University and test-house customers ask us for a small six-axis electric motion platform, a plate on six legs, to shake cameras, sensors and control panels.
We want to sell it as one complete unit that a laboratory can anchor down and plug in.

1. Carry 100 kg, with its centre of mass up to 200 mm above the plate.
2. From mid position, one motion at a time: ±45 mm up and down, ±70 mm sideways both ways, ±12° roll and pitch, ±15° yaw.
3. Lift at 200 mm/s and push the load sideways at 0.5 g, all working day.
4. At rest, the load face is no higher than 620 mm. The unit stands within 750 mm square, leads aside, and weighs under 110 kg.
5. The load face is at least 360 mm across, with M5 threads on a 30 mm square grid for customers' fixtures. The floor has M8 anchors.
6. One 220 V single-phase, 16 A socket; no more than 2,500 W. The host computer speaks RS-485. No separate cabinet.
7. The load must not sink when power fails. There must be a stop on the machine and one with an operator 4 m away.
8. Any motor's electronics can be changed without taking the legs off.
9. Indoors, 10 to 35 °C. Screws will be dropped on it, and they must not reach mains parts.
10. We expect to sell 60 a year. Material and labour should stay under 6,000 euros each.
11. We are a small sheet-metal and machine shop with two fitters. There is no money for moulds or dies.

## Design

**What the load asks of one leg**

The plate, upper joints and rods will add about 12 kg, so I move 112 kg. With the plate level and centred, the worst place is the top of the travel, where a leg spans 470 mm between its outer pins and 440 mm of that is height. Weight gives 112 × 9.81 / 6 / 0.94 = 195 N a leg. A side push of 0.5 g is 550 N. With the mass 200 mm above the plate, my solution for the six legs puts about 1.05 times that into the worst one. That makes nearly 0.8 kN, and up to about 0.9 kN with the plate moved aside, repeated all day.

A 16 mm ball screw with 5 mm lead, at 85% efficiency, gives 2π × 0.85 / 0.005 = 1,068 N per N m. A common 200 W servo of 0.64 N m would give 680 N, which falls short of that unless it draws on its peak torque in every cycle. A 400 W servo of 1.27 N m gives 1,350 N rated, and 4,050 N at its 3.8 N m peak. A 10 mm lead would halve the rated force to 675 N. A 2.5 mm lead at 3,000 rpm gives only 125 mm/s. The 5 mm lead gives 250 mm/s.

Six such motors and a 100 W supply for the controls add up to 2,500 W by their ratings, before losses. Lifting 112 kg at 250 mm/s takes only 275 W of that. The drives' rectifiers draw more current than those watts suggest, 2.4 A each or 14.4 A together. The supply adds at least 100 / 220 = 0.5 A, which leaves only about 1 A of a 16 A socket, so the socket isn't shown to suffice until the current is measured with all drives at full power. A ball screw runs back under load, so each motor has a spring-applied brake.

**Folding the leg to stay under 620 mm**

With the motor in line, its 140 mm body and 30 mm shaft replace a 35 mm belt housing. The leg between its inner pins grows from 325 to 460 mm, and the load face rests near 700 mm. So I fold the motor back beside the barrel, 65 mm from the screw. Two 20-tooth pulleys of 5 mm pitch at 65 mm centres need 2 × 65 + 20 × 5 = 230 mm of belt, a stock length.

The housing reaches 98 mm out from the screw. With the lower pairs at radius 235 an upright leg reaches 333 mm from the centre, about as far as the feet; a larger radius would push the housings out past them. The upper pairs sit at radius 150. The corners of their 74 mm flanges then reach 191 mm out, which sets the plate at 405 mm. It is 10 mm aluminium at 3.3 kg; steel would be nearly 10 kg of moving mass.

I build the cylinders here. Six finished ones at a guessed 800 euros would take 4,800 of the 6,000. The barrel is a 50 mm square 6063 extrusion with a 40 mm bore, held between two 6061 caps. The chromed C45 rod is 25 mm. It runs in a bronze bush and, on the piston, in two PTFE strips. Two 7201 B angular contact bearings in the rear cap take the thrust; by catalogue each stands about 14 kN at rest.

The stroke is 100 mm, with 2 mm more before a polyurethane buffer at either end. The rod has no key: the two end joints take the nut's torque. Each joint angle turns the rod a little, at 5 mm of length per full turn, and the controller corrects for it.

**Pins that miss each other**

A leg leans about 27° even at rest, more than ordinary rod ends allow with any motion left. A universal joint with a true cross needs a small spider and four caps. I set the two pins 25 mm apart in a plain milled block instead. The geometry is less neat, but the controller can solve it. One bracket and one link serve all twelve joints, so 720 a year of each share their fixtures.

The pins are 12 mm, case-hardened, in flanged PTFE-lined bushes that need no grease. At peak the pressure is 4,050 / (2 × 12 × 12) = 14 MPa. Each pin is stepped, so its nut clamps it to one ear only and never squeezes the fork. Brackets, links and forks are C45, milled from bar, as no die can be paid for.

**A base that is also the cabinet**

If the electronics hung under the deck, changing one would mean lifting the deck with all six legs. I put them in a drawer that comes out through the back wall. It has a lid, and takes in its air only at its nose, so a screw dropped through the middle, front or back opening lands on the lid or on the shelf above it. One dropped through the left hole lands on the floor beside the drawer. Besides insulated leads, the only mains parts out there are the main switch, halfway up the back wall, and a line filter with shrouded terminals. Three 92 mm fans draw air past the drives and out at the back. I expect 180 W of heat; at 45 m³/h the air warms by 180 / (1.2 × 1,005 × 0.0125) = 12 K.

A box of 6 mm plate would need no frame. But it adds 4 mm on 0.35 m² of wall and 3 mm on 0.36 m² of floor, about 17 kg after the frame is taken off. On top of pieces that already add up to about 95 kg, that breaks the 110 kg limit. So the wall is 2 mm folded sheet, the floor 3 mm, and two 30 mm tube beams on four posts stand inside. Under each pair of lower brackets a 6 mm plate is welded between beam and wall, and ten M6 screws tie the 6 mm deck to these plates. Where only two of them hold a pair, both legs pulling at rated force load each screw with 2 × 1,350 × 0.92 / 2 = 1.2 kN on average. The sideways part of the pull puts more on one of them; I estimate 1.6 kN, still to be tested. The feet reach past the wall, so the anchors stay accessible.

The motor leads come down through three edged openings in the deck. An aluminium shelf, 4 mm over the lid, carries them to a drag chain round the drawer's nose, so the drawer opens with everything connected. Legs 1 and 6 have their plugs hanging under the left hole, where they can be drawn up.

Two stop buttons in series, one on the back panel and one on a hand box, act through a safety relay. The box is to have 5 m of lead; the model has only a short one so far. The relay cuts the drives' torque and the brake supply, and opens the contactor.

**Putting it together**

The box is welded upside down on a table, so that rim, beams and packers share one plane. Shelf and wired drawer go in next, then the deck. Each leg is built on the bench from the rear cap upward. The motor slides ±1.5 mm in slots, and the belt is tensioned from outside with the cover shut. The legs lean in a stand until the plate is pinned on. The encoders are then zeroed and the geometry measured.

**Check against the brief**

1. 100 kg at 200 mm: met with the plate level, at most about 0.9 kN against 1.35 kN rated. Tilted and combined extremes are to be tested.
2. Travel: met. ±50 mm heave, ±80 mm sideways, ±15° tilt and ±20° yaw all keep the legs between 325 and 425 mm. Combined motions reach less.
3. Speed: met, 250 × 470 / 440 = 267 mm/s at the top, where it is slowest. All-day running at 0.5 g is to be tested for heat, and the life of ball screws, bearings and joint bushes under it has yet to be calculated.
4. Height: met, 164 + 26 + 335 + 36 = 561 mm. Footprint: met, 660 mm over the feet and under 700 with gland and plugs. Mass: adding up the pieces gives about 95 kg, which is under 110; the first unit gets weighed.
5. Load face: met, 403 mm inside its chamfer, with the M5 grid. Holes that would foul the bracket screws are left out. The feet have 10 mm holes for M8 anchors.
6. RS-485 and no cabinet: met. There is one 16 A plug, with its current still to be proved. The 2,500 W is the sum of the ratings, so with losses all six motors at full power would exceed the limit. The real draw is to be measured, and the controller must cap it, which it isn't yet set to do.
7. Brakes and both stops: provided, but the 5 m lead that reaches an operator 4 m away must still be specified; holding and stopping are to be tested. The brake holds through the belt, so a broken belt would let its leg sink. The manual, and a yellow sign on each of the four sides, therefore tell people to keep clear of plate and load until the legs are fully in, where one can sink only 2 mm to its buffer, or the plate is propped.
8. Electronics: met, but the drawer needs a support under it when it is drawn out. Two 12 mm boards, not in the model yet, are to be packed with the unit for this: they go in under the drives, close behind the panel, one at 200 mm out and one at 400. The drawer stops at 470 mm, and for the front pair a stop screw must come out first. The chain then allows 550 mm, which brings those drives only 3 mm clear of the wall.
9. Dropped screws: met for the drawer, by lid and shelf. Under the left hole, the filter's shrouds and the switch are to be tested. Cooling at 35 °C is to be tested.
10. Cost: not costed. Prices of the bought parts, material and our hours must be added up against the 6,000 euros before release. Own cylinders, repeated joint parts and plain bushes help to keep the cost down.
11. Tooling: met, as long as the barrel's profile is bought from stock. No other part needs a mould or die of ours.

Two trade-offs remain. There are no limit switches, so after a belt or battery change the legs must find zero slowly on their rear buffers. And the 48 joint bushes need shims chosen by hand, which costs the fitters time.

design.py (build123d, millimetres) builds the pieces and their assembly, and ends with product, the parts list, where each made piece names the folder of its shop programs. Its other words: bodies: what moves as one, the first standing still; joins: how the copies of a body hold; joints: a tree, each at 0 in the pose drawn; loops: pins that close a linkage; couples: gears, screws, belts and cables; cables: drawn only; order: each copy with the way it comes from, and how far; show: about six seconds of the product at work; carries: the load of its use; yearly: how many are made in a year; spec: the ratings, loads, sizes and flows of such a product; drives: what moves each axis; tools: tool points with their payload; unit: two parts of one bought reducer or screw. Part 1 of 4:

FILE: design.py
"""Six-axis electric Stewart platform: six belt-driven ball screw cylinders on offset Hooke joints, over a box that holds their drives."""

import math

from build123d import *


# ---------------------------------------------------------------- layout of the six chains
LEGS = [(-120, -1), (-120, 1), (0, -1), (0, 1), (120, -1), (120, 1)]  # bearing of the lower pair, and the side to which the leg leans
NUMBERS = range(1, len(LEGS) + 1)
LOWER_R, LOWER_SIDE = 235, 28  # lower brackets: radius of the pair, and each one's distance from the pair's middle
UPPER_R, UPPER_SIDE = 150, 25
LEG = 325  # between the lean pins, retracted
STROKE = 100
ROD_TURNS = [0, -90, -65, 0, 0, 0]  # where each rod's flats come to stand once its fork is screwed home

# ---------------------------------------------------------------- base
DECK, DECK_CUT, DECK_T = 600, 50, 6
DECK_HOLE = 145
CABLE_HOLE, FRONT_HOLE, LEFT_HOLE = 36, (57, -193), (-258, -12)
GROMMET_WALL, GROMMET_LIP, GROMMET_BEAD = 2, 1.5, 0.8  # rubber edges of the cable holes
SLOT_L, SLOT_W, SLOT_R, SLOT_BEARING = 136, 26, 198, 60
DECK_SCREW_IN, DECK_SCREW_SIDE = 12, 90
DECK_EARTH = (93, 100)
BOX, BOX_CUT, WALL_H, WALL_T, WALL_R = 608, 52, 152, 2, 2
RIM, RIM_GAP = 26, 0.5  # the folded rim under the deck is parted at each corner
CLINCH_HOLE, STANDOFF_HOLE, STUD_HOLE = {4: 5.4, 6: 8.7}, {3: 4.2, 4: 7.1}, {4: 4, 5: 5}  # for press-in fasteners
FLOOR_T, FLOOR_GAP = 3, 0.1
FOOT_T, FOOT_OUT, FOOT_IN, FOOT_CUT, FOOT_END_CUT = 6, 330, 176, 65, 15
FOOT_INNER_CUT = 70
ANCHOR_D, ANCHORS = 10, [(319, 222), (291, 291), (222, 319)]
FOOT_SCREWS = [(282, 215), (230, 230), (215, 282)]
TUBE, TUBE_WALL, TUBE_R, BEAM_L, BEAM_X = 30, 2, 3, 544, 188  # frame under the deck
BEAM_INSIDE, BEAM_OUTSIDE = BEAM_X - TUBE / 2, BEAM_X + TUBE / 2
# Under each pair of lower brackets a plate is welded between beam and wall. Screws between and under the brackets tie the deck to it through packers, and take the legs' pull
UNDERPLATE_T, SIDE_PLATE_W, CORNER_PLATE_Y, CORNER_PLATE_W, DRIVER_WAY = 6, 90, 158, (80, 70), 16
PACKER_L, PACKER_W, PACKER_T, PACKER_SCREWS = 60, 18, 5, [(-20, 0), (20, 0)]
PACKER_APART, PACKER_ASIDE, FRAME_SCREW_SUNK = 26, 19, 0.3  # a corner plate has two, which reach toward the beam; the heads lie under the deck's face
FLOOR_Z = FOOT_T + FLOOR_T
DECK_Z = FOOT_T + WALL_H
DECK_TOP = DECK_Z + DECK_T
POST_L, POST_Y = DECK_Z - FLOOR_Z - TUBE, (BEAM_L - TUBE) / 2
BEAM_Z, UNDERPLATE_TOP = DECK_Z - TUBE / 2, DECK_Z - PACKER_T
PORT_Z = 85  # height of the cord, the main switch and the air slots
CORD_Y, CORD_HOLE = 142, 20.5
SWITCH_X, PANEL_HOLE, SOCKET_HOLE = -230, 22.5, 16.5  # on the back wall
KEY_NOTCH_W, KEY_NOTCH_TOP = 3.2, 24.3 - PANEL_HOLE / 2  # key notch of IEC 60947-5-1, which keeps a switch from turning
HATCH_L, HATCH_H, HATCH_Z, HATCH_R = 336, 128, 74, 3  # opening in the back wall, through which the tray is drawn out
PANEL_L, PANEL_H, PANEL_EARTH = 372, 134, (110, -25)  # the tray's front, which covers it and passes 1 over the feet
PANEL_SCREWS = [(x, y) for x in (-178, 178) for y in (-45, 45)]
PANEL_BUTTON, PANEL_SOCKETS = (110, 25), [(60, 25), (20, 25)]  # stop button; sockets of hand box and host
VENT_W, VENT_PITCH, VENT_L, VENT_COUNT, VENT_Y = 4, 9, 70, 16, -140  # air slots in the right wall
GRILLE_PITCH, GRILLE = 6.5, [40, 60, 72, 80, 85, 88, 88, 88, 85, 80, 72, 60, 40]  # lengths of the slots behind the last fan
SIGN_L, SIGN_H, SIGN_T, SIGN_ASIDE, SIGN_ON_PANEL = 120, 50, 1, 140, (22, -30)  # a warning on each side of the box, clear of slots, cord and sockets

# ---------------------------------------------------------------- electrics in the base
# The tray is a drawer with a lid, open at its nose only: nothing that passes the deck's holes reaches the mains, and all the air runs through it to the grille.
TRAY_W, TRAY_H, TRAY_NOSE, TRAY_BACK, SHEET_T, SHEET_R = 324, 108, -262, BOX / 2, 2, 2
SHEET_BEND = SHEET_R + SHEET_T
RUNNER_W, RUNNER_H, RUNNER_T, RUNNER_L, RUNNER_PLAY = 40, 25, 5, 596, 0.5  # EN 10056 angle; its mitred ends lead the tray in
RUNNER_X = TRAY_W / 2 + RUNNER_PLAY + RUNNER_T
TRAY_Z = FLOOR_Z + RUNNER_T
TRAY_TOP = TRAY_Z + SHEET_T
TRAY_WALL = SHEET_T - TRAY_W / 2  # inside of the wall that carries drives and fans
GUIDE_X, GUIDE_Y, NOTCH_W, NOTCH_LEAD = 145, 248, 8, 3  # a notch in the nose slides under a shoulder screw in each runner
GUIDE_SCREWS = [(x, -GUIDE_Y) for x in (-GUIDE_X, GUIDE_X)]
TAB_W, TAB_FROM, TAB_TO = 20, 14, 104  # folded in from each wall, to carry the panel
TAB_SCREWS = [(x, z) for x in (-151, 151) for z in (24, 94)]
LID_SKIRT, LID_LIP, LID_NOSE, LID_SCREW_Z, LID_SCREWS = 20, 12, -244, 99, [-76, 288]
LID_TOP = TRAY_Z + TRAY_H + SHEET_BEND
BAR_D, TRAY_BAR_Y, TRAY_BAR_Z, TRAY_BAR_L, TRAY_BAR_TAP = 10, -252, 60, TRAY_W - 2 * SHEET_T, 10  # braces the nose
DRAWER_STOP = (-232, 81)  # a screw in the right wall, which meets the rear post when the tray is 470 out
# All leads to the tray run in one drag chain, which turns round its nose and is good for 550 of travel. Its upper end is fixed on a shelf under the deck.
DRAG_W, DRAG_H, DRAG_ROOM_W, DRAG_ROOM_H, DRAG_PITCH, DRAG_R, DRAG_PIN, DRAG_BAR_W = 60, 23, 50, 17.5, 25, 55, 7, 10
DRAG_X, DRAG_Y, DRAG_STANDOFF, DRAG_BENT, DRAG_STRAIGHT = 113, -242, 8, 6, 11  # its end on the tray, and its links in the bend and in the upper run
DRAG_WALL, DRAG_Z = (DRAG_H - DRAG_ROOM_H) / 2, TRAY_Z + DRAG_STANDOFF + DRAG_H / 2
DRAG_END_L, DRAG_END_W, DRAG_FOOT_FROM, DRAG_CLAMP_L, DRAG_CLAMP_H = 34, 82, 13, 8, 12.4  # its two end brackets, whose clamps take the pull off the leads
DRAG_SCREWS = [(x, y) for x in (-36.5, 36.5) for y in (18, 29)]
# The shelf hangs between the beams, 4 over the lid. It carries every lead that crosses the tray's lane, and is turned up wherever one could slip off.
SHELF_Z, SHELF_LIP, SHELF_SIDE, SHELF_BACK, SHELF_NOTCH_Y = DRAG_Z + 2 * DRAG_R - DRAG_H / 2 - SHEET_T, 16, 150, 300, 25
TONGUE_LEFT, TONGUE_RIGHT, TONGUE_END, TONGUE_FLARE, LIP_RELIEF = 20, 79, -222, 40, 4  # reaches under the front hole, beside the chain
SHELF_SCREW_Z, SHELF_SCREWS = 10, [-135, -85, 85, 135]
SHELF_PLAY, HANGER_HOLE, HANGER_D, HANGER_BORE, HANGER_L = 1.5, 6.5, 6, 4.2, 5  # it is screwed tight to the left beam; its right lip stands clear of the other, and floats on two sleeves
BUNDLE_Y, BUNDLE_W, BUNDLE_TIES, TIE_SLOT = 276, 24, [-60, 60], (8, 3)  # the leads from the left are tied down through slots
CLIP_D, CLIP_W, CLIP_DROP = 22, 10, 17  # and are clipped to the left beam
DRIVE_L, DRIVE_BODY, DRIVE_D, DRIVE_W, DRIVE_EAR, DRIVE_PITCH, DRIVE_PLUG = 150, 126, 130, 40, 4, 140, 16
DRIVE_PORTS = {"mains": (50, 0, 18), "motor": (26, 0, 24), "encoder": (3, 0, 16), "bus in": (-34, 9, 13), "bus out": (-52, 9, 13), "stop in": (-34, -9, 13), "stop out": (-52, -9, 13)}  # x, z, width
BATTERY, BATTERY_L, BATTERY_X = 17, 30, -16  # holder of a 1/2 AA cell
STACKS, DRIVE_LEVELS = [-168, 14, 196], [30, 80]  # middles of the three pairs of drives along the tray, and of each pair's drives above its underside
DRIVE_OF_LEG = [(0, 1), (0, 0), (1, 1), (2, 1), (1, 0), (2, 0)]  # its stack and its level
FAN, FAN_T, FAN_PITCH, FAN_HOLE, FAN_CLEAR, FAN_WAY = 92, 25, 82.5, 4.3, 6, 88  # standard 92 mm fan
FAN_X, FAN_Z, FAN_BEHIND = -100, 56, 79  # one behind each pair of drives, which sucks through their fins
BAFFLE_L, BAFFLE_H, BAFFLE_FLANGE, BAFFLE_FLANGE_H = 130, 104, 22, 68
BAFFLE_SCREWS = [(11, z) for z in (-25, 25)]
RAIL_L, RAIL_W, RAIL_H, RAIL_AT, RAIL_SCREWS = 290, 35, 7.5, (85, -5), [-135, 0, 135]  # EN 60715 top-hat rail
RAIL_TOP = TRAY_TOP + RAIL_H
BREAKER_Y, CONTACTOR_Y, TERMINAL_Y, SUPPLY_Y, RELAY_Y = -128, -88, -30, 46, 106
FILTER_AT, FILTER_PITCH = (-240, 70), 75
EARTH_STUDS, TRAY_EARTH = [(-262, 185), (-262, 210), (262, 150)], (148, -170)  # in the floor, one for each wire: cord, tray, deck; and the tray's own
BOARD_L, BOARD_W, BOARD_T, BOARD_R, BOARD_AT, BOARD_EDGE, BOARD_HOLE, STANDOFF_H = 130, 90, 1.6, 3, (85, 210), 5, 3.2, 10
BOARD_Z = TRAY_Z + STANDOFF_H
BOARD_HOLES = [(x * (BOARD_L / 2 - BOARD_EDGE), y * (BOARD_W / 2 - BOARD_EDGE)) for x in (-1, 0, 1) for y in (-1, 1)]
BOARD_PORTS = {"supply": (-47, -37), "stop": (47, -37), "bus": (58, 20), "host": (-58, 20), **{f"fan {n}": (x, -37) for n, x in enumerate((-22, -11, 11), 1)}}

# ---------------------------------------------------------------- top plate
TOP_D, TOP_T, TOP_HOLE, TOP_EDGE = 405, 10, 65, 0.8
GRID_PITCH, GRID_TAP, GRID_MARGIN = 30, 5, 8.5  # tapped holes for the load; they keep that far from the edges and the brackets' screws

# ---------------------------------------------------------------- Hooke joints
PIN_HEIGHT, PIN_OFFSET = 26, 25  # swing pin above the bracket's seat; lean pin beyond the swing pin
FLANGE_L, FLANGE_W, FLANGE_T, FLANGE_R = 74, 38, 12, 4
FLANGE_SCREWS = [(x, y) for x in (-27, 27) for y in (-12.5, 12.5)]
RELIEF_L, RELIEF_D, RELIEF_DEPTH = 20, 16, 4  # a step in each long edge of the flange, for the fork's ear at full swing
SEAT_D, SEAT_H = 16, 2  # spigot under the bracket
FORK_W, EAR, EAR_R, FORK_ROOT = 42, 24, 12, 13
EAR_LEAD = 2  # chamfer inside the ears' crowns
LINK = 24
SLEEVE_D, SLEEVE_L, SLEEVE_BORE, SLEEVE_PRESS = 14, 12, 12.02, 0.04  # flanged plain bush of ISO 3547 in an H7 seat
COLLAR_D, COLLAR_T, COLLAR_SEAT, COLLAR_SUNK = 20, 1, 22.3, 0.7  # its flange, which takes the side thrust
COLLAR_R, SLEEVE_LEAD = 1, 1  # the radius under that flange, and the seat's chamfer that clears it
SHIM_D, SHIM_BORE, SHIM_T, SIDE_PLAY = 22, 16, 0.2, 0.06  # DIN 988 shim under that flange, chosen to leave the link its side play
FORK_GAP = LINK + 2 * (SHIM_T + COLLAR_T - COLLAR_SUNK) + SIDE_PLAY
PIN_L, PIN_THREAD, PIN_HEAD, PIN_HEAD_H, PIN_KEY = 53, 8, 15, 4, 5
# The pin is stepped: its nut draws the shoulder against the far ear alone, and the head stands clear of the near one, so that the fork is never squeezed
PIN_D, PIN_SEAT, PIN_CLEAR, PIN_LEAD, PIN_RELIEF, PIN_RELIEF_L = 12, 8, 0.2, 0.3, 7.6, 1
PIN_SHOULDER = PIN_CLEAR + (FORK_W + FORK_GAP) / 2
PIN_PLAY, PIN_SHANK, PIN_NECK, PIN_NECK_L, PIN_SOCKET = 0.01, 40, 6.3, 2.5, 4
TAIL_H = 23
TAIL_SPIGOT, TAIL_TAP = 12, 8.5
TAIL_SCREWS = [(x, y) for x in (-7.5, 7.5) for y in (-15, 15)]
ROD_FORK_H, ROD_FORK_SEAT = 19, 32  # beyond its seat the fork is turned off at 45 degrees
STEM_D, STEM_PITCH, STEM_L, STEM_NECK, STEM_NECK_L = 12, 1.25, 18, 10.2, 2.5  # rod thread of ISO 15552 size 40
SLIP, LEAD_IN = 0.05, 0.5  # clearance of a spigot; chamfer of bores and shaft ends

# ---------------------------------------------------------------- cylinder; heights are from the lower lean pin
CASE_L, CASE_W, CASE_R, COVER_H, PLATE_T = 128, 60, 1.5, 25, 10
CENTRES = 65  # screw to motor
COVER_FLOOR, ROOM_W, ROOM_R, SHAFT_RECESS, RECESS_DEPTH = 5, 41, 9, 20, 1.5  # belt room
COVER_HEAD, COVER_HEAD_DEPTH = 8, 3  # counterbore for an M4 head
COVER_SCREWS = [(x, side * y) for x, y in ((-10, 25), (28, 25), (92, 14)) for side in (-1, 1)]
MOTOR, MOTOR_L, MOTOR_BODY, MOTOR_FLANGE, MOTOR_PILOT, MOTOR_CIRCLE, MOTOR_SHAFT, MOTOR_SHAFT_L = 60, 140, 100, 7, 50, 70, 14, 30  # standard 60 mm servo flange
MOTOR_PITCH = MOTOR_CIRCLE / math.sqrt(2)
MOTOR_SCREWS = [(x * MOTOR_PITCH / 2, y * MOTOR_PITCH / 2) for x in (-1, 1) for y in (-1, 1)]
MOTOR_SEAT, PILOT_SEAT, PULLEY_WAY, MOTOR_TRAVEL = 50.1, 3.5, 38, 3  # the motor slides 1.5 in to fit the belt and 1.5 out to tension it
NUT_BAR_W, NUT_BAR_T, NUT_BAR_PLAY = 8, 5, 0.2  # its screws go through slots into two bars, which slide in grooves under the plate
NUT_BARS = [(CENTRES, side * MOTOR_PITCH / 2) for side in (-1, 1)]
BARREL, BARREL_R, BARREL_L, BORE, TIE_PITCH, TIE_DEPTH = 50, 6, 185, 40, 38, 16  # bore and screws of ISO 15552 size 40
TIE_SCREWS = [(x * TIE_PITCH / 2, y * TIE_PITCH / 2) for x in (-1, 1) for y in (-1, 1)]
SENSOR_SLOT, FACE_LINE, LOBE_LINE = (9, 4, 3), (8, 1, 0.6), (15, 1.4, 1)  # grooves along the barrel: offset, width, depth
NIPPLE_DOWN = 15
BREATHER_UP, BARREL_LEAD = 9, 0.8
HEAD_BORE, HEAD_DEPTH = 10.4, 6.5  # counterbore for an M6 head
REAR_CAP_H, FRONT_CAP_H, BOSS_D, BOSS_H = 18, 15, 36, 3
CAP_PILOT, CAP_PILOT_H, REAR_SPIGOT, FRONT_SPIGOT = 38, 5, 7, 8
RING_GROOVE, RING_W, RING_AT = 37.6, 2, 3  # O-ring groove, and its middle from the cap's shoulder
BEARING_D, BEARING_BORE, BEARING_W, SHOULDER_BORE = 32, 12, 10, 27  # 7201 B
BEARING_UP = REAR_CAP_H - 2 * BEARING_W
GLAND_D, GLAND_H, GLAND_NOSE, GLAND_NOSE_H, GLAND_BORE, GLAND_RELIEF = 34, 7, 31.5, 2, 24, 34.4  # M34 x 1
GLAND_PINS, GLAND_PIN_D, GLAND_PIN_DEPTH = 28.4, 2.5, 3
BUFFER_D, BUFFER_BORE, BUFFER_T, OVERTRAVEL = 37, 27, 4, 2  # polyurethane of 95 Shore A, with room to bulge between rod and bore
BUSH_D, BUSH_L, BUSH_PRESS, BUSH_BORE = 29, 18, 0.08, 25.05  # the press closes the bore to 25
WIPER_D, WIPER_H, WIPER_PRESS, WIPER_LIP, WIPER_LEAD, ROD_WAY = 33, 5, 0.2, 24.5, 0.3, 26
ROD_D, ROD_PLAY, ROD_FLATS, ROD_FLAT_L, ROD_SET_DOWN = 25, 0.09, 22, 14, 8
ROD_BORE, ROD_BORE_L, ROD_DRILL, ROD_DRILL_L = 17, 122, 16.7, 128  # reamed H7 as far as the tip guide runs
ROD_TAP_DRILL, ROD_TAP_L = 10.8, 21
ROD_THREAD, ROD_THREAD_L, ROD_NECK, ROD_NECK_L = 22, 13, 20.5, 2  # M22 x 1
PISTON_D, PISTON_L, STRIP_SEAT, STRIP_W, STRIPS = 39.4, 58, 37, 8, [4, 44]
PISTON_LOCKS = [37, 49]  # set screws on the threads of nut and rod
# A leg is greased with its piston on the front buffer. The nipple then faces a ring groove, which that buffer and the upper strip close;
# two holes lead on to the open end of the nut, and the tip guide plugs the rod above it.
GREASE_GROOVE, GREASE_W, GREASE_Z = 36, 3, PISTON_L + BUFFER_T + FRONT_SPIGOT - NIPPLE_DOWN
GREASE_D, GREASE_R, GREASE_DEPTH, GREASE_FEED = 3, 13.5, 15, 2.5
AIR_SLOT_W, AIR_SLOT_R, AIR_SLOT_L, AIR_D, AIR_R, AIR_DEPTH = 6, 15.5, 42, 2.5, 15.8, 20  # the air passes under that strip and groove
PISTON_GROOVES = [*[(STRIP_SEAT, z, STRIP_W) for z in STRIPS], (GREASE_GROOVE, GREASE_Z - GREASE_W / 2, GREASE_W)]
SCREW_D, LEAD, SCREW_L, PULLEY_SEAT, PULLEY_SEAT_L, LOCKNUT_H = 16, 5, 160, 10, 12, 8  # ball screw 16 x 5
NUT_D, NUT_L, NOSE_D, NOSE_L, NOSE_RELIEF = 28, 32, 26, 10, 3  # flangeless ball nut with an M26 x 1.5 nose
NUT_SEAT, NOSE_RELIEF_D = NUT_D + 0.1, NOSE_D + 0.4
TIP_D, TIP_L, GUIDE_BORE, GUIDE_D, GUIDE_L = 10, 10, 10.1, 16.8, 9.8  # the guide floats: the ground journal turns in it, and it only slides in the rod
STOP_D, STOP_T = 14, 2  # keeps the guide on, and stays over 1 clear of the rod however it is clamped
TEETH, BELT_PITCH, BELT_W, BELT_BACK, BELT_FLOAT = 20, 5, 15, 1.5, 0.75  # HTD 5M
TOOTH_W, TOOTH_H, TOOTH_ROOT = 3.05, 2.06, 0.43  # belt tooth H5M of ISO 13050
GROOVE_W, GROOVE_DEPTH, GROOVE_FLARE, GROOVE_TIP = 3.2, 2.16, 6, 0.48  # its groove
PULLEY_D, RIM_D, RIM_T = 30.7, 36, 1.5
SCREW_HUB, SCREW_HUB_H, MOTOR_HUB, MOTOR_HUB_H, END_BORE, END_DEPTH = 16, 2.5, 26, 6, 14, 6
END_WASHER_D, END_WASHER_BORE, END_WASHER_T = 13, 4.2, 3  # thick enough to span the pulley's bore
SCREW_KEY, MOTOR_KEY = (3, 10, 1.8, 1.4), (5, 20, 3, 2.3)  # DIN 6885: width, length, depth in the shaft and in the hub
SET_SCREW_Z = BELT_W + RIM_T + MOTOR_HUB_H / 2
PLATE_Z = TAIL_H + COVER_H
CAP_Z = PLATE_Z + PLATE_T
BARREL_Z = CAP_Z + REAR_CAP_H
FRONT_Z = BARREL_Z + BARREL_L
BEARING_Z = CAP_Z + BEARING_UP
PISTON_Z = BARREL_Z + REAR_SPIGOT + BUFFER_T + OVERTRAVEL
ROD_Z = PISTON_Z + PISTON_L - ROD_THREAD_L
ROD_L = LEG - ROD_FORK_H - ROD_Z
TIP_Z = BARREL_Z + SCREW_L
SCREW_PULLEY_Z = PLATE_Z - SCREW_HUB_H - BELT_W - RIM_T
END_WASHER_Z = SCREW_PULLEY_Z + END_DEPTH - END_WASHER_T
BELT_Z = SCREW_PULLEY_Z + RIM_T + BELT_FLOAT
MOTOR_PULLEY_Z = BELT_Z + BELT_FLOAT
CASE_X, BELT_X = (CASE_L - CASE_W) / 2, CENTRES / 2
LEAD_TIE = (50, 40)  # where the two leads of a motor are tied: from its axis, and above its flange

MOTOR_TORQUE, MOTOR_PEAK, MOTOR_RPM, EFFICIENCY = 1.27, 3.8, 3000, 0.85
PAYLOAD = 100
CLEAR = {3: 3.4, 4: 4.5, 5: 5.5, 6: 6.6}  # clearance holes
PITCH = {3: 0.5, 4: 0.7, 5: 0.8, 6: 1, 8: 1.25}
SUNK_HEAD = 2.24  # ISO 10642 head, in diameters
UP = (Align.CENTER, Align.CENTER, Align.MIN)
DOWN = (Align.CENTER, Align.CENTER, Align.MAX)


def turned(point, angle):
    return Vector(*point).rotate(Axis.Z, angle)


def round_the_box(points):
    """Points of one corner or side, repeated on all four."""
    return [tuple(round(v, 3) for v in turned(p, angle))[:2] for angle in (0, 90, 180, 270) for p in points]


def octagon(width, cut):
    return round_the_box([(width / 2, width / 2 - cut), (width / 2 - cut, width / 2)])


def seat_places(radius, side, turn):
    """Seats of six brackets, in pairs that are turned from the lower ones by turn."""
    return [Rot(0, 0, bearing + turn * lean) * Pos(radius, side * lean) for bearing, lean in LEGS]


def screws_of(seats, pattern=FLANGE_SCREWS):
    return [tuple((seat * Pos(spot)).position)[:2] for seat in seats for spot in pattern]


def section(points):
    """The half section of a turned piece, from (diameter, z)."""
    with BuildSketch(Plane.XZ) as half:
        with BuildLine():
            Polyline([(d / 2, z) for d, z in points], close=True)
        make_face()
    return half.sketch


def ring_section(outside, bore, height, lead=0.0):
    if not lead:
        return section([(bore, 0), (outside, 0), (outside, height), (bore, height)])
    return section([(bore, 0), (outside - 2 * lead, 0), (outside, lead), (outside, height - lead), (outside - 2 * lead, height), (bore, height)])


def circles(shape, diameter):
    return shape.edges().filter_by(GeomType.CIRCLE).filter_by(lambda edge: abs(2 * edge.radius - diameter) < 1e-3)


LOWER_SEATS = seat_places(LOWER_R, LOWER_SIDE, 0)
UPPER_SEATS = seat_places(UPPER_R, -UPPER_SIDE, 60)
FRONT_PACKERS, REAR_PACKERS = [[Rot(0, 0, bearing) * Location((LOWER_R + out * PACKER_APART / 2, lean * PACKER_ASIDE), 90) for out in (-1, 1)] for bearing, lean in (LEGS[0], LEGS[-1])]
SIDE_PACKER = Pos(LOWER_R, 0)
PACKERS = [*FRONT_PACKERS, SIDE_PACKER, *REAR_PACKERS]
FRAME_SCREWS = screws_of(PACKERS, PACKER_SCREWS)
CORNER_SCREW = round((DECK - DECK_CUT - DECK_SCREW_IN * math.sqrt(2)) / 2, 1)
DECK_SCREWS = round_the_box([(DECK / 2 - DECK_SCREW_IN, -DECK_SCREW_SIDE), (DECK / 2 - DECK_SCREW_IN, DECK_SCREW_SIDE), (CORNER_SCREW, CORNER_SCREW)])
FILTER_SCREWS = [(FILTER_AT[0], FILTER_AT[1] + y * FILTER_PITCH / 2) for y in (-1, 1)]
RAIL_NUTS = [(RAIL_AT[0], RAIL_AT[1] + y) for y in RAIL_SCREWS]
DRIVE_NUTS = [(STACKS[stack] + side * DRIVE_PITCH / 2, DRIVE_LEVELS[level]) for stack, level in DRIVE_OF_LEG for side in (-1, 1)]
BAFFLE_HOLES = [(stack + FAN_BEHIND + y, FAN_Z + z) for stack in STACKS for y, z in BAFFLE_SCREWS]
LID_NUTS = [(y, LID_SCREW_Z) for y in LID_SCREWS]
STANDOFFS = [(BOARD_AT[0] + x, BOARD_AT[1] + y) for x, y in BOARD_HOLES]
DRAG_STANDOFFS, DRAG_STUDS = [screws_of([Pos(DRAG_X, y)], DRAG_SCREWS) for y in (DRAG_Y, DRAG_Y + DRAG_STRAIGHT * DRAG_PITCH)]
RIM_SETBACK = (WALL_R + WALL_T) * math.tan(math.radians(22.5))


# ================================================================ base
def skirt_half():
    """Half of the eight-sided wall, on the side of +y, with its rim folded in."""
    corners = [(BOX / 2, 0), *octagon(BOX, BOX_CUT)[:4], (-BOX / 2, 0)]
    bend = WALL_R + WALL_T
    with BuildPart() as wall:
        with BuildSketch() as plan:
            Polygon(*octagon(BOX, BOX_CUT), align=None)
            fillet(plan.vertices(), bend)
            add(offset(plan.sketch, -WALL_T, mode=Mode.PRIVATE), mode=Mode.SUBTRACT)
            Rectangle(BOX, BOX, align=(Align.CENTER, Align.MIN), mode=Mode.INTERSECT)
        extrude(amount=WALL_H - bend)
        for k, (start, end) in enumerate(zip(corners, corners[1:])):
            along = (Vector(end) - Vector(start)).normalized()
            inward = Vector(0, 0, 1).cross(along)
            mitres = [k > 0, k < len(corners) - 2]
            first, last = Vector(start) + along * mitres[0] * (RIM_SETBACK + RIM_GAP), Vector(end) - along * mitres[1] * (RIM_SETBACK + RIM_GAP)
            length, slant = (last - first).length, (RIM - bend) * math.tan(math.radians(22.5))
            with BuildSketch(Plane(first + inward * bend + Vector(0, 0, WALL_H - bend), inward, along)):
                Circle(bend)
                Circle(WALL_R, mode=Mode.SUBTRACT)
                Rectangle(bend, bend, align=(Align.MAX, Align.MIN), mode=Mode.INTERSECT)
            extrude(amount=length)
            with BuildSketch(Plane(first + Vector(0, 0, WALL_H - WALL_T), along, (0, 0, 1))):
                Polygon((0, bend), (length, bend), (length - slant * mitres[1], RIM), (slant * mitres[0], RIM), align=None)
            extrude(amount=WALL_T)
        with Locations([(x, y, WALL_H) for x, y in DECK_SCREWS if y > 0]):
            Hole(CLINCH_HOLE[6] / 2, WALL_T)
    return wall.part


def make_front_skirt():
    """Lies as the back one does; turned about, its slots are in the right wall."""
    with BuildPart() as skirt:
        add(skirt_half())
        with BuildSketch(Plane.YZ.offset(-BOX / 2)):
            with Locations((-VENT_Y, PORT_Z - FOOT_T)), GridLocations(VENT_PITCH, 0, VENT_COUNT, 1):
                SlotOverall(VENT_L, VENT_W, rotation=90)
        extrude(amount=WALL_T, mode=Mode.SUBTRACT)
    return skirt.part


def keyed_hole():
    with BuildSketch() as hole:
        Circle(PANEL_HOLE / 2)
        Rectangle(KEY_NOTCH_W, KEY_NOTCH_TOP, align=(Align.CENTER, Align.MIN))
    return hole.sketch


def make_back_skirt():
    switch_hole = keyed_hole()
    with BuildPart() as skirt:
        add(skirt_half())
        with BuildSketch(Plane.YZ.offset(-BOX / 2)), Locations((CORD_Y, PORT_Z - FOOT_T)):
            Circle(CORD_HOLE / 2)
        extrude(amount=WALL_T, mode=Mode.SUBTRACT)
        with BuildSketch(Plane.XZ.offset(-BOX / 2)):
            with Locations((SWITCH_X, PORT_Z - FOOT_T)):
                add(switch_hole)
            with Locations((0, HATCH_Z - FOOT_T)):
                RectangleRounded(HATCH_L, HATCH_H, HATCH_R)
                with Locations(PANEL_SCREWS):
                    Circle(CLINCH_HOLE[4] / 2)
        extrude(amount=WALL_T, mode=Mode.SUBTRACT)
    return skirt.part


GRILLE_SLOTS = [(FAN_X + (k - (len(GRILLE) - 1) / 2) * GRILLE_PITCH, TRAY_Z + FAN_Z - HATCH_Z, length) for k, length in enumerate(GRILLE)]
PANEL_TABS = [(x, TRAY_Z + z - HATCH_Z) for x, z in TAB_SCREWS]


def make_back_panel():
    """Lies on its outside."""
    button_hole = keyed_hole()
    with BuildPart() as panel:
        with BuildSketch():
            RectangleRounded(PANEL_L, PANEL_H, HATCH_R)
            with Locations(PANEL_BUTTON):
                add(button_hole, mode=Mode.SUBTRACT)
            for x, y, length in GRILLE_SLOTS:
                with Locations((x, y)):
                    SlotOverall(length, VENT_W, rotation=90, mode=Mode.SUBTRACT)
        extrude(amount=WALL_T)
        for size, spots in ((CLEAR[4], PANEL_SCREWS + PANEL_TABS), (STUD_HOLE[5], [PANEL_EARTH]), (SOCKET_HOLE, PANEL_SOCKETS)):
            with Locations(spots):
                Hole(size / 2)
    return panel.part


FLOOR_OUTLINE = octagon(BOX - 2 * (WALL_T + FLOOR_GAP), BOX_CUT - (WALL_T + FLOOR_GAP) * (2 - math.sqrt(2)))
FLOOR_NUTS = {6: round_the_box(FOOT_SCREWS), 4: FILTER_SCREWS}


def make_floor():
    with BuildPart() as floor:
        with BuildSketch() as plan:
            Polygon(*FLOOR_OUTLINE, align=None)
            fillet(plan.vertices(), WALL_R)
        extrude(amount=FLOOR_T)
        for size, spots in FLOOR_NUTS.items():
            with Locations(spots):
                Hole(CLINCH_HOLE[size] / 2)
        with Locations(GUIDE_SCREWS):
            Hole(CLEAR[6] / 2)
        with Locations(EARTH_STUDS):
            Hole(STUD_HOLE[5] / 2)
    return floor.part


def square_tube(length):
    with BuildPart() as tube:
        with BuildSketch():
            RectangleRounded(TUBE, TUBE, TUBE_R)
            RectangleRounded(TUBE - 2 * TUBE_WALL, TUBE - 2 * TUBE_WALL, TUBE_R - TUBE_WALL, mode=Mode.SUBTRACT)
        extrude(amount=length)
    return tube.part


BEAM_HOLES = [(SHELF_Z + SHELF_SCREW_Z - BEAM_Z, BEAM_L / 2 - y) for y in SHELF_SCREWS]


def make_beam():
    """Tapped through both walls, so that it serves on either side."""
    with BuildPart() as beam:
        add(square_tube(BEAM_L))
        with Locations(Plane.YZ), Locations(BEAM_HOLES):
            Hole(4 / 2)  # M4
    return beam.part


def make_post():
    return square_tube(POST_L)


WALL_INSIDE = BOX / 2 - WALL_T - FLOOR_GAP
CORNER_OUTLINE = [(-BEAM_INSIDE, CORNER_PLATE_Y), (CORNER_PLATE_W[0] - BEAM_INSIDE, CORNER_PLATE_Y), (CORNER_PLATE_W[1] - BEAM_INSIDE, WALL_INSIDE), (-BEAM_INSIDE, WALL_INSIDE)]
SIDE_OUTLINE = [(BEAM_OUTSIDE, -SIDE_PLATE_W / 2), (WALL_INSIDE, -SIDE_PLATE_W / 2), (WALL_INSIDE, SIDE_PLATE_W / 2), (BEAM_OUTSIDE, SIDE_PLATE_W / 2)]
SIDE_TAPS, CORNER_TAPS = screws_of([SIDE_PACKER], PACKER_SCREWS), screws_of(REAR_PACKERS, PACKER_SCREWS)


def make_corner_plate():
    """Drawn about the middle of the box, as the rear one lies; turned over, it is the front one."""
    with BuildPart() as plate:
        with BuildSketch():
            Polygon(*CORNER_OUTLINE, align=None)
            with Locations((-GUIDE_X, GUIDE_Y)):
                Circle(DRIVER_WAY / 2, mode=Mode.SUBTRACT)  # over the guide screw
        extrude(amount=UNDERPLATE_T)
        with Locations(CORNER_TAPS):
            Hole(6 / 2)  # M6
    return plate.part


def make_side_plate():
    """Drawn about the middle of the box."""
    with BuildPart() as plate:
        with BuildSketch():
            Polygon(*SIDE_OUTLINE, align=None)
        extrude(amount=UNDERPLATE_T)
        with Locations(SIDE_TAPS):
            Hole(6 / 2)  # M6
    return plate.part


def make_packer():
    """It passes between the tips of the brackets' screws, and is welded at its round ends, clear of them."""
    with BuildPart() as packer:
        with BuildSketch():
            SlotOverall(PACKER_L, PACKER_W)
        extrude(amount=PACKER_T)
        with Locations(PACKER_SCREWS):
            Hole(6 / 2)  # M6
    return packer.part


FOOT_OUTLINE = [(FOOT_IN + FOOT_INNER_CUT, FOOT_IN), (FOOT_OUT - FOOT_END_CUT, FOOT_IN), (FOOT_OUT, FOOT_IN + FOOT_END_CUT), (FOOT_OUT, FOOT_OUT - FOOT_CUT)]
FOOT_OUTLINE += [(y, x) for x, y in reversed(FOOT_OUTLINE)]


def make_foot():
    """Drawn about the middle of the box, whose corner it carries."""
    with BuildPart() as foot:
        with BuildSketch() as plan:
            Polygon(*FOOT_OUTLINE, align=None)
            fillet(plan.vertices(), 2)
            with Locations(ANCHORS):
                Circle(ANCHOR_D / 2, mode=Mode.SUBTRACT)
        extrude(amount=FOOT_T)
        with Locations([Location(spot, (180, 0, 0)) for spot in FOOT_SCREWS]):
            CounterSinkHole(CLEAR[6] / 2, 6 * SUNK_HEAD / 2, counter_sink_angle=90)
    return foot.part


def make_deck():
    with BuildPart() as deck:
        with BuildSketch():
            Polygon(*octagon(DECK, DECK_CUT), align=None)
            Circle(DECK_HOLE / 2, mode=Mode.SUBTRACT)
            with Locations(FRONT_HOLE, LEFT_HOLE):
                Circle(CABLE_HOLE / 2, mode=Mode.SUBTRACT)
            with PolarLocations(SLOT_R, 1, SLOT_BEARING):
                SlotOverall(SLOT_L, SLOT_W, rotation=90, mode=Mode.SUBTRACT)
        extrude(amount=DECK_T)
        with Locations(LOWER_SEATS):
            Hole(SEAT_D / 2)
        with Locations(screws_of(LOWER_SEATS)):
            Hole(6 / 2)  # M6
        with Locations([(x, y, DECK_T) for x, y in DECK_SCREWS]):
            CounterSinkHole(CLEAR[6] / 2, 6 * SUNK_HEAD / 2, counter_sink_angle=90)
        with Locations([(x, y, DECK_T) for x, y in FRAME_SCREWS]):
            CounterSinkHole(CLEAR[6] / 2, 6 * SUNK_HEAD / 2 + FRAME_SCREW_SUNK, counter_sink_angle=90)
        with Locations((*DECK_EARTH, DECK_T)):
            CounterSinkHole(CLEAR[5] / 2, 5 * SUNK_HEAD / 2, counter_sink_angle=90)
    return deck.part


def make_runner():
    """Along z, with its heel on the axis; it is tapped at both ends, so that it serves on either side."""
    with BuildPart() as runner:
        with BuildSketch():
            Polygon((0, 0), (RUNNER_W, 0), (RUNNER_W, RUNNER_T), (RUNNER_T, RUNNER_T), (RUNNER_T, RUNNER_H), (0, RUNNER_H), align=None)
        extrude(amount=RUNNER_L / 2, both=True)
        with BuildSketch(Plane.XZ):
            Polygon((0, -RUNNER_L / 2), (RUNNER_L / 2, 0), (0, RUNNER_L / 2), align=None)
        extrude(amount=-RUNNER_H, mode=Mode.INTERSECT)
        with Locations(Plane.XZ), Locations([(RUNNER_X - GUIDE_X, z) for z in (-GUIDE_Y, GUIDE_Y)]):
            Hole(5 / 2)  # M5
    return runner.part


def folded(plane, along, up):
    """The section of a sheet with one square bend: its outer corner lies at the plane's origin, and its legs run along the plane's x and y."""
    with BuildSketch(plane) as sheet:
        Polygon((0, 0), (along, 0), (along, SHEET_T), (SHEET_T, SHEET_T), (SHEET_T, up), (0, up), align=None)
        fillet(sheet.vertices().sort_by_distance((0, 0))[0], SHEET_BEND)
        fillet(sheet.vertices().sort_by_distance((SHEET_T, SHEET_T))[0], SHEET_R)
    return sheet.sketch


def notch_outline(x):
    """A notch in the tray's nose, with a flared mouth: its corners, with their radii."""
    half = [(NOTCH_W / 2 + NOTCH_LEAD, TRAY_NOSE, 0), (NOTCH_W / 2, TRAY_NOSE + NOTCH_LEAD, 0), (NOTCH_W / 2, NOTCH_W / 2 + 1 - GUIDE_Y, 3)]
    return [(x - u, y, radius) for u, y, radius in half] + [(x + u, y, radius) for u, y, radius in reversed(half)]


def make_tray():
    """A channel, with its origin on the underside."""
    left, end = -TRAY_W / 2, TRAY_BACK - SHEET_BEND
    with BuildPart() as tray:
        extrude(folded(Plane.XZ.shift_origin((left, 0, 0)).offset(-end), TRAY_W / 2, TRAY_H), end - TRAY_NOSE)
        extrude(folded(Plane((left, TRAY_BACK, TAB_TO), (1, 0, 0), (0, 0, -1)), TAB_W, TAB_W), TAB_TO - TAB_FROM)
        with BuildSketch() as notch:
            Polygon(*[(x, y) for x, y, _ in reversed(notch_outline(-GUIDE_X))], align=None)
            fillet(notch.vertices().group_by(Axis.Y)[-1], 3)
        extrude(amount=SHEET_T, mode=Mode.SUBTRACT)
        wall, floor = Plane.YZ.offset(TRAY_WALL), Plane.XY.offset(SHEET_T)
        for size, spots in ((CLINCH_HOLE[4], LID_NUTS), (CLEAR[4], [(TRAY_BAR_Y, TRAY_BAR_Z)])):
            with Locations(wall), Locations(spots):
                Hole(size / 2, SHEET_T)
        mirror(about=Plane.YZ)
        for size, plane, spots in ((CLINCH_HOLE[4], wall, DRIVE_NUTS), (CLEAR[4], wall, BAFFLE_HOLES), (CLINCH_HOLE[4], Plane.XZ.offset(SHEET_T - TRAY_BACK), TAB_SCREWS),
                                   (CLINCH_HOLE[6], Plane.YZ.offset(TRAY_W / 2), [DRAWER_STOP]), (CLINCH_HOLE[4], floor, RAIL_NUTS), (STANDOFF_HOLE[3], floor, STANDOFFS),
                                   (STANDOFF_HOLE[4], floor, DRAG_STANDOFFS), (STUD_HOLE[5], floor, [TRAY_EARTH])):
            with Locations(plane), Locations(spots):
                Hole(size / 2, SHEET_T)
    return tray.part


LID_W, LID_END = TRAY_W + 2 * SHEET_T, TRAY_BACK - 0.5
LIP_W = TRAY_W - 4 * SHEET_BEND
LID_HOLES = [(y, TRAY_Z + z - LID_TOP) for y, z in LID_NUTS]


def make_tray_lid():
    """Origin on its top. The skirts lap over the tray's walls, and the lip at its nose leads it in under the shelf."""
    with BuildPart() as lid:
        extrude(folded(Plane((-LID_W / 2, LID_NOSE + SHEET_BEND, 0), (1, 0, 0), (0, 1, 0)), LID_W / 2, LID_SKIRT), LID_END - LID_NOSE - SHEET_BEND)
        extrude(folded(Plane((0, LID_NOSE, 0), (0, 1, 0), (-1, 0, 0)), LID_LIP, LID_LIP), LIP_W / 2)
        with Locations(Plane.YZ.offset(-TRAY_W / 2)), Locations(LID_HOLES):
            Hole(CLEAR[4] / 2, SHEET_T)
        mirror(about=Plane.YZ)
    return lid.part


# The shelf's flat, anticlockwise; and its lips, each from one end of its outer corner to the other, in the same sense
SHELF_HALF, TONGUE_EDGE, TONGUE_FRONT = BEAM_INSIDE - SHEET_BEND, TONGUE_RIGHT - SHEET_BEND, TONGUE_END + SHEET_BEND
SHELF_RIGHT, SHELF_EDGE = BEAM_INSIDE - SHELF_PLAY, SHELF_HALF - SHELF_PLAY
SHELF_OUTLINE = [(TONGUE_LEFT, TONGUE_FRONT), (TONGUE_EDGE, TONGUE_FRONT), (TONGUE_EDGE, SHELF_NOTCH_Y), (SHELF_EDGE, SHELF_NOTCH_Y), (SHELF_EDGE, SHELF_BACK - SHEET_BEND),
                 (-SHELF_HALF, SHELF_BACK - SHEET_BEND), (-SHELF_HALF, -SHELF_SIDE), (TONGUE_LEFT - TONGUE_FLARE, -SHELF_SIDE)]
SHELF_LIPS = [((TONGUE_LEFT, TONGUE_END), (TONGUE_EDGE - LIP_RELIEF, TONGUE_END)), ((TONGUE_RIGHT, TONGUE_FRONT + LIP_RELIEF), (TONGUE_RIGHT, SHELF_NOTCH_Y - LIP_RELIEF)),
              ((SHELF_RIGHT, SHELF_NOTCH_Y), (SHELF_RIGHT, SHELF_SIDE)), ((SHELF_EDGE - LIP_RELIEF, SHELF_BACK), (LIP_RELIEF - SHELF_HALF, SHELF_BACK)),
              ((-BEAM_INSIDE, SHELF_SIDE), (-BEAM_INSIDE, -SHELF_SIDE))]
HANGERS = [y for y in SHELF_SCREWS if y > SHELF_NOTCH_Y]
TIE_SLOTS = [(x, BUNDLE_Y + side * BUNDLE_W / 2) for x in BUNDLE_TIES for side in (-1, 1)]


def make_cable_shelf():
    """Origin under the middle of the box, on its underside, which is smooth for the lid to pass."""
    with BuildPart() as shelf:
        with BuildSketch():
            Polygon(*SHELF_OUTLINE, align=None)
            with Locations(TIE_SLOTS):
                SlotOverall(*TIE_SLOT, mode=Mode.SUBTRACT)
        extrude(amount=SHEET_T)
        for start, end in SHELF_LIPS:
            along = Vector(end) - Vector(start)
            extrude(folded(Plane(start, turned(along, 90), along), 2 * SHEET_BEND, SHELF_LIP), along.length)
        with Locations(DRAG_STUDS):
            Hole(STUD_HOLE[4] / 2)
        for size, x, places in ((CLEAR[4], -BEAM_INSIDE, SHELF_SCREWS), (HANGER_HOLE, SHELF_RIGHT, HANGERS)):
            with Locations([Location((x, y, SHELF_SCREW_Z), (0, 90, 0)) for y in places]):
                Cylinder(size / 2, 2 * SHEET_T, mode=Mode.SUBTRACT)
    return shelf.part


def make_tray_bar():
    with BuildPart() as bar:
        Cylinder(BAR_D / 2, TRAY_BAR_L, align=UP)
        with Locations((0, 0, 0), (0, 0, TRAY_BAR_L)):
            Hole(4 / 2, TRAY_BAR_TAP)  # M4
            Hole(3.3 / 2, TRAY_BAR_TAP + 3 * PITCH[4])
    return bar.part


FAN_SCREWS = [(x * FAN_PITCH / 2, y * FAN_PITCH / 2) for x in (-1, 1) for y in (-1, 1)]
BAFFLE_WALL = TRAY_WALL - FAN_X


def make_fan_baffle():
    """Origin on the fan's axis, in the face that carries it; the flange lies on the tray's wall."""
    with BuildPart() as baffle:
        with Locations((BAFFLE_WALL + SHEET_BEND, 0)):
            Box(BAFFLE_L - SHEET_BEND, BAFFLE_H, SHEET_T, align=(Align.MIN, Align.CENTER, Align.MAX))
        extrude(folded(Plane((BAFFLE_WALL, 0, -SHEET_T), (1, 0, 0), (0, -1, 0)), BAFFLE_FLANGE, BAFFLE_FLANGE), BAFFLE_FLANGE_H / 2, both=True)
        Hole(FAN_WAY / 2)
        with Locations(FAN_SCREWS):
            Hole(FAN_CLEAR / 2)
        with Locations(Plane.YZ.offset(BAFFLE_WALL + SHEET_T)), Locations([(z, y) for y, z in BAFFLE_SCREWS]):
            Hole(CLINCH_HOLE[4] / 2, SHEET_T)
    return baffle.part


def make_controller_board():
    with BuildPart() as board:
        with BuildSketch():
            RectangleRounded(BOARD_L, BOARD_W, BOARD_R)
            with Locations(BOARD_HOLES):
                Circle(BOARD_HOLE / 2, mode=Mode.SUBTRACT)
        extrude(amount=BOARD_T)
    return board.part


# ================================================================ plate and joints
def load_grid():
    reach, screws = int(TOP_D / 2 / GRID_PITCH), screws_of(UPPER_SEATS)
    lines = [k * GRID_PITCH for k in range(-reach, reach + 1)]
    return [(x, y) for x in lines for y in lines
            if TOP_HOLE / 2 + GRID_MARGIN < math.hypot(x, y) < TOP_D / 2 - GRID_MARGIN and all(math.dist((x, y), screw) > GRID_MARGIN for screw in screws)]


def make_top_plate():
    with BuildPart() as plate:
        with BuildSketch():
            Circle(TOP_D / 2)
            Circle(TOP_HOLE / 2, mode=Mode.SUBTRACT)
        extrude(amount=TOP_T)
        chamfer(plate.edges().filter_by(GeomType.CIRCLE), TOP_EDGE)
        with Locations(UPPER_SEATS):
            Cylinder(SEAT_D / 2, SEAT_H + 0.5, align=UP, mode=Mode.SUBTRACT)
        with Locations(screws_of(UPPER_SEATS)):
            Hole(6 / 2)  # M6
        with Locations(load_grid()):
            Hole(GRID_TAP / 2)
    return plate.part

def ears(height):
    """Two ears that reach from their pin to height. The pin lies along y: it goes in through the ear on +y, and is clamped to the other."""
    with BuildPart() as fork:
        with BuildSketch(Plane.XZ):
            Circle(EAR_R)
            Rectangle(EAR, height, align=(Align.CENTER, Align.MIN))
            Circle(PIN_SEAT / 2, mode=Mode.SUBTRACT)
        extrude(amount=FORK_W / 2, both=True)
        with Locations(Plane.ZX):
            Cylinder(PIN_D / 2, FORK_W, align=UP, mode=Mode.SUBTRACT)
        Box(2 * EAR, FORK_GAP, 2 * FORK_ROOT, mode=Mode.SUBTRACT)
        with BuildSketch(Plane.YZ), Locations((0, -EAR_R)):
            Trapezoid(FORK_GAP + 2 * EAR_LEAD, EAR_LEAD, 45, align=(Align.CENTER, Align.MIN))
        extrude(amount=EAR, both=True, mode=Mode.SUBTRACT)
        chamfer(circles(fork, PIN_D).sort_by(Axis.Y)[-1], LEAD_IN)
        chamfer(circles(fork, PIN_SEAT).sort_by(Axis.Y)[-1], PIN_LEAD)
    return fork.part


RELIEF_Y = (FLANGE_W + RELIEF_D) / 2 - RELIEF_DEPTH


def make_pivot_bracket():
    with BuildPart() as bracket:
        with BuildSketch():
            RectangleRounded(FLANGE_L, FLANGE_W, FLANGE_R)
            with Locations(FLANGE_SCREWS):
                Circle(CLEAR[6] / 2, mode=Mode.SUBTRACT)
        extrude(amount=FLANGE_T)
        with BuildSketch(Plane.XY.offset(FLANGE_T)), Locations((0, -RELIEF_Y), (0, RELIEF_Y)):
            SlotCenterToCenter(RELIEF_L, RELIEF_D)
        extrude(amount=-RELIEF_DEPTH, mode=Mode.SUBTRACT)
        with Locations(Location((0, 0, PIN_HEIGHT), (180, 0, -90))):
            add(ears(PIN_HEIGHT - FLANGE_T))
        Cylinder((SEAT_D - SLIP) / 2, SEAT_H, align=DOWN)
        chamfer(bracket.edges().group_by(Axis.Z)[0], LEAD_IN)
    return bracket.part


LINK_BORES = [Plane.YZ, Plane((0, 0, PIN_OFFSET), (0, 0, 1), (0, 1, 0))]  # swing pin, lean pin


def make_link():
    with BuildPart() as link:
        Box(LINK, LINK, PIN_OFFSET, align=UP)
        with Locations(LINK_BORES):
            Cylinder(LINK / 2, LINK)
            Hole(SLEEVE_D / 2, LINK)
        for bore in LINK_BORES:
            with Locations(bore.offset(LINK / 2), bore.offset(-LINK / 2)):
                Cylinder(COLLAR_SEAT / 2, 2 * COLLAR_SUNK, mode=Mode.SUBTRACT)
        chamfer(circles(link, SLEEVE_D), SLEEVE_LEAD)
    return link.part


def make_pivot_pin():
    """Origin under the head. Journal, shoulder, seat in the far ear, M8."""
    journal, seat, relief, neck = PIN_D - PIN_PLAY, PIN_SEAT - PIN_PLAY, PIN_SHOULDER + PIN_RELIEF_L, PIN_SHANK + PIN_NECK_L
    with BuildPart() as pin:
        revolve(section([(0, PIN_HEAD_H), (PIN_HEAD - 1.6, PIN_HEAD_H), (PIN_HEAD, PIN_HEAD_H - 0.8), (PIN_HEAD, 0), (journal, 0), (journal, PIN_LEAD - PIN_SHOULDER),
                         (journal - 2 * PIN_LEAD, -PIN_SHOULDER), (PIN_RELIEF, -PIN_SHOULDER), (PIN_RELIEF, -relief), (seat, -relief), (seat, -PIN_SHANK),
                         (PIN_NECK, -PIN_SHANK), (PIN_NECK, -neck), (PIN_THREAD, -neck), (PIN_THREAD, -PIN_L + 0.8), (PIN_THREAD - 1.6, -PIN_L), (0, -PIN_L)]), Axis.Z)
        with BuildSketch(Plane.XY.offset(PIN_HEAD_H)):
            RegularPolygon(PIN_KEY / 2, 6, major_radius=False)
        extrude(amount=-PIN_SOCKET, mode=Mode.SUBTRACT)
        with Locations((0, 0, PIN_HEAD_H)):
            Hole(PIN_KEY / 2, PIN_SOCKET + 1)  # chip room
    return pin.part


def make_tail_fork():
    """Origin on its pin."""
    with BuildPart() as fork:
        add(ears(TAIL_H))
        with Locations((0, 0, TAIL_H)):
            Cylinder((TAIL_SPIGOT - SLIP) / 2, SEAT_H, align=UP)
        chamfer(fork.edges().group_by(Axis.Z)[-1], LEAD_IN)
        with Locations([(x, y, TAIL_H) for x, y in TAIL_SCREWS]):
            Cylinder(4 / 2, TAIL_TAP, align=DOWN, mode=Mode.SUBTRACT)  # M4
            Cylinder(3.3 / 2, TAIL_TAP + 1.5, align=DOWN, mode=Mode.SUBTRACT)
    return fork.part


def make_rod_fork():
    """Origin on its pin; the stem points to +z."""
    with BuildPart() as fork:
        add(ears(ROD_FORK_H))
        revolve(section([(ROD_FORK_SEAT, ROD_FORK_H), (ROD_FORK_SEAT + 2 * ROD_FORK_H, ROD_FORK_H), (ROD_FORK_SEAT + 2 * ROD_FORK_H, 0)]), Axis.Z, mode=Mode.SUBTRACT)
        neck, tip = ROD_FORK_H + STEM_NECK_L, ROD_FORK_H + STEM_L
        revolve(section([(0, ROD_FORK_H), (STEM_NECK, ROD_FORK_H), (STEM_NECK, neck), (STEM_D, neck), (STEM_D, tip - 1), (STEM_D - 2, tip), (0, tip)]), Axis.Z)
    return fork.part


# ================================================================ cylinder
def make_belt_cover():
    with BuildPart() as cover:
        with BuildSketch(), Locations((CASE_X, 0)):
            RectangleRounded(CASE_L, CASE_W, CASE_R)
        extrude(amount=COVER_H)
        chamfer(cover.edges().filter_by(Plane.XY), LEAD_IN)
        with BuildSketch(Plane.XY.offset(COVER_FLOOR)), Locations((BELT_X, 0)):
            RectangleRounded(CENTRES + ROOM_W, ROOM_W, ROOM_R)
        extrude(amount=COVER_H, mode=Mode.SUBTRACT)
        with Locations((CENTRES, 0, COVER_FLOOR)):
            Cylinder(SHAFT_RECESS / 2, RECESS_DEPTH, align=DOWN, mode=Mode.SUBTRACT)
        Hole(TAIL_SPIGOT / 2)
        with Locations([(x, y, COVER_FLOOR) for x, y in TAIL_SCREWS]):
            CounterSinkHole(CLEAR[4] / 2, 4 * SUNK_HEAD / 2, COVER_FLOOR, counter_sink_angle=90)
        with Locations([Location(spot, (180, 0, 0)) for spot in COVER_SCREWS]):
            CounterBoreHole(CLEAR[4] / 2, COVER_HEAD / 2, COVER_HEAD_DEPTH)
    return cover.part


BAR_GROOVE_W, BAR_GROOVE_DEPTH = NUT_BAR_W + 2 * NUT_BAR_PLAY, NUT_BAR_T + NUT_BAR_PLAY


def make_motor_plate():
    with BuildPart() as plate:
        with BuildSketch(), Locations((CASE_X, 0)):
            RectangleRounded(CASE_L, CASE_W, CASE_R)
        extrude(amount=PLATE_T)
        Hole(CAP_PILOT / 2)
        with BuildSketch(Plane.XY.offset(PLATE_T)), Locations((CENTRES, 0)):
            SlotCenterToCenter(MOTOR_TRAVEL, MOTOR_SEAT)
        extrude(amount=-PILOT_SEAT, mode=Mode.SUBTRACT)
        chamfer(plate.edges().group_by(Axis.Z)[-1] + plate.faces().sort_by(Axis.Z)[0].outer_wire().edges(), LEAD_IN)
        with BuildSketch(), Locations((CENTRES, 0)):
            SlotCenterToCenter(MOTOR_TRAVEL, PULLEY_WAY)
            with Locations(MOTOR_SCREWS):
                SlotCenterToCenter(MOTOR_TRAVEL, CLEAR[5])
        extrude(amount=PLATE_T, mode=Mode.SUBTRACT)
        with BuildSketch(), Locations(NUT_BARS):
            SlotCenterToCenter(MOTOR_PITCH + MOTOR_TRAVEL, BAR_GROOVE_W)
        extrude(amount=BAR_GROOVE_DEPTH, mode=Mode.SUBTRACT)
        with Locations(COVER_SCREWS):
            Hole(4 / 2)  # M4
        with Locations([Location(spot, (180, 0, 0)) for spot in TIE_SCREWS]):
            CounterBoreHole(CLEAR[6] / 2, HEAD_BORE / 2, HEAD_DEPTH)
    return plate.part


def make_nut_bar():
    with BuildPart() as bar:
        with BuildSketch():
            SlotCenterToCenter(MOTOR_PITCH, NUT_BAR_W)
        extrude(amount=NUT_BAR_T)
        with GridLocations(MOTOR_PITCH, 0, 2, 1):
            Hole(5 / 2)  # M5
    return bar.part


def spigot_outline(length):
    """A cap's spigot with its O-ring groove, as (diameter, distance from the shoulder)."""
    size, near, far = BORE - 2 * SLIP, RING_AT - RING_W / 2, RING_AT + RING_W / 2
    return [(size, 0), (size, near), (RING_GROOVE, near), (RING_GROOVE, far), (size, far), (size, length - LEAD_IN), (size - 2 * LEAD_IN, length)]


def make_rear_cap():
    top, seat_end = REAR_CAP_H + REAR_SPIGOT, REAR_CAP_H
    with BuildPart() as cap:
        with BuildSketch():
            RectangleRounded(BARREL, BARREL, BARREL_R)
            with Locations(TIE_SCREWS):
                Circle(CLEAR[6] / 2, mode=Mode.SUBTRACT)
        extrude(amount=REAR_CAP_H)
        Cylinder((CAP_PILOT - SLIP) / 2, CAP_PILOT_H, align=DOWN)
        chamfer(cap.edges().group_by(Axis.Z)[0], LEAD_IN)
        revolve(section([(0, REAR_CAP_H), *[(d, REAR_CAP_H + z) for d, z in spigot_outline(REAR_SPIGOT)], (0, top)]), Axis.Z)
        revolve(section([(0, -CAP_PILOT_H), (SHOULDER_BORE, -CAP_PILOT_H), (SHOULDER_BORE, BEARING_UP), (BEARING_D, BEARING_UP), (BEARING_D, seat_end - 0.4), (BEARING_D + 0.8, seat_end),
                         (GLAND_RELIEF, seat_end), (GLAND_RELIEF, seat_end + GLAND_NOSE_H), (GLAND_D, seat_end + GLAND_NOSE_H), (GLAND_D, top), (0, top)]), Axis.Z, mode=Mode.SUBTRACT)
    return cap.part


def make_gland():
    with BuildPart() as gland:
        revolve(section([(GLAND_BORE, 0), (GLAND_NOSE, 0), (GLAND_NOSE, GLAND_NOSE_H), (GLAND_D, GLAND_NOSE_H), (GLAND_D, GLAND_H), (GLAND_BORE, GLAND_H)]), Axis.Z)
        with Locations((0, 0, GLAND_H)), PolarLocations(GLAND_PINS / 2, 2):
            Hole(GLAND_PIN_D / 2, GLAND_PIN_DEPTH)  # for a pin spanner
    return gland.part


def barrel_profile():
    with BuildSketch() as profile:
        RectangleRounded(BARREL, BARREL, BARREL_R)
        for (side, width, depth), faces in ((SENSOR_SLOT, (90, 270)), (FACE_LINE, (0, 180)), (LOBE_LINE, (0, 90, 180, 270))):
            with Locations([Rot(0, 0, face) * Pos(BARREL / 2, y) for face in faces for y in (-side, side)]):
                Rectangle(2 * depth, width, mode=Mode.SUBTRACT)
    return profile.sketch


def make_barrel():
    with BuildPart() as barrel:
        extrude(barrel_profile(), BARREL_L)
        Hole(BORE / 2)
        chamfer(circles(barrel, BORE), BARREL_LEAD)
        with Locations(TIE_SCREWS):
            Hole(5 / 2)
        with Locations([(x, y, z) for x, y in TIE_SCREWS for z in (0, BARREL_L)]):
            Hole(6 / 2, TIE_DEPTH)  # M6
        for size, z in ((6, BARREL_L - NIPPLE_DOWN), (5, BREATHER_UP)):
            with Locations(Plane.YZ.offset(BARREL / 2)), Locations((0, z)):
                Hole(size / 2, 8)  # M6 for the nipple, M5 for the breather
    return barrel.part


def make_front_cap():
    top, bush_end = FRONT_CAP_H + BOSS_H, BUSH_L - FRONT_SPIGOT
    with BuildPart() as cap:
        with BuildSketch():
            RectangleRounded(BARREL, BARREL, BARREL_R)
        extrude(amount=FRONT_CAP_H)
        with Locations([(x, y, FRONT_CAP_H) for x, y in TIE_SCREWS]):
            CounterBoreHole(CLEAR[6] / 2, HEAD_BORE / 2, HEAD_DEPTH)
        Cylinder(BOSS_D / 2, top, align=UP)
        revolve(section([(0, 0), *[(d, -z) for d, z in spigot_outline(FRONT_SPIGOT)], (0, -FRONT_SPIGOT)]), Axis.Z)
        revolve(section([(0, -FRONT_SPIGOT), (BUSH_D + 2 * LEAD_IN, -FRONT_SPIGOT), (BUSH_D, LEAD_IN - FRONT_SPIGOT), (BUSH_D, bush_end), (ROD_WAY, bush_end), (ROD_WAY, top - WIPER_H),
                         (WIPER_D, top - WIPER_H), (WIPER_D, top - WIPER_LEAD), (WIPER_D + 2 * WIPER_LEAD, top), (0, top)]), Axis.Z, mode=Mode.SUBTRACT)
    return cap.part
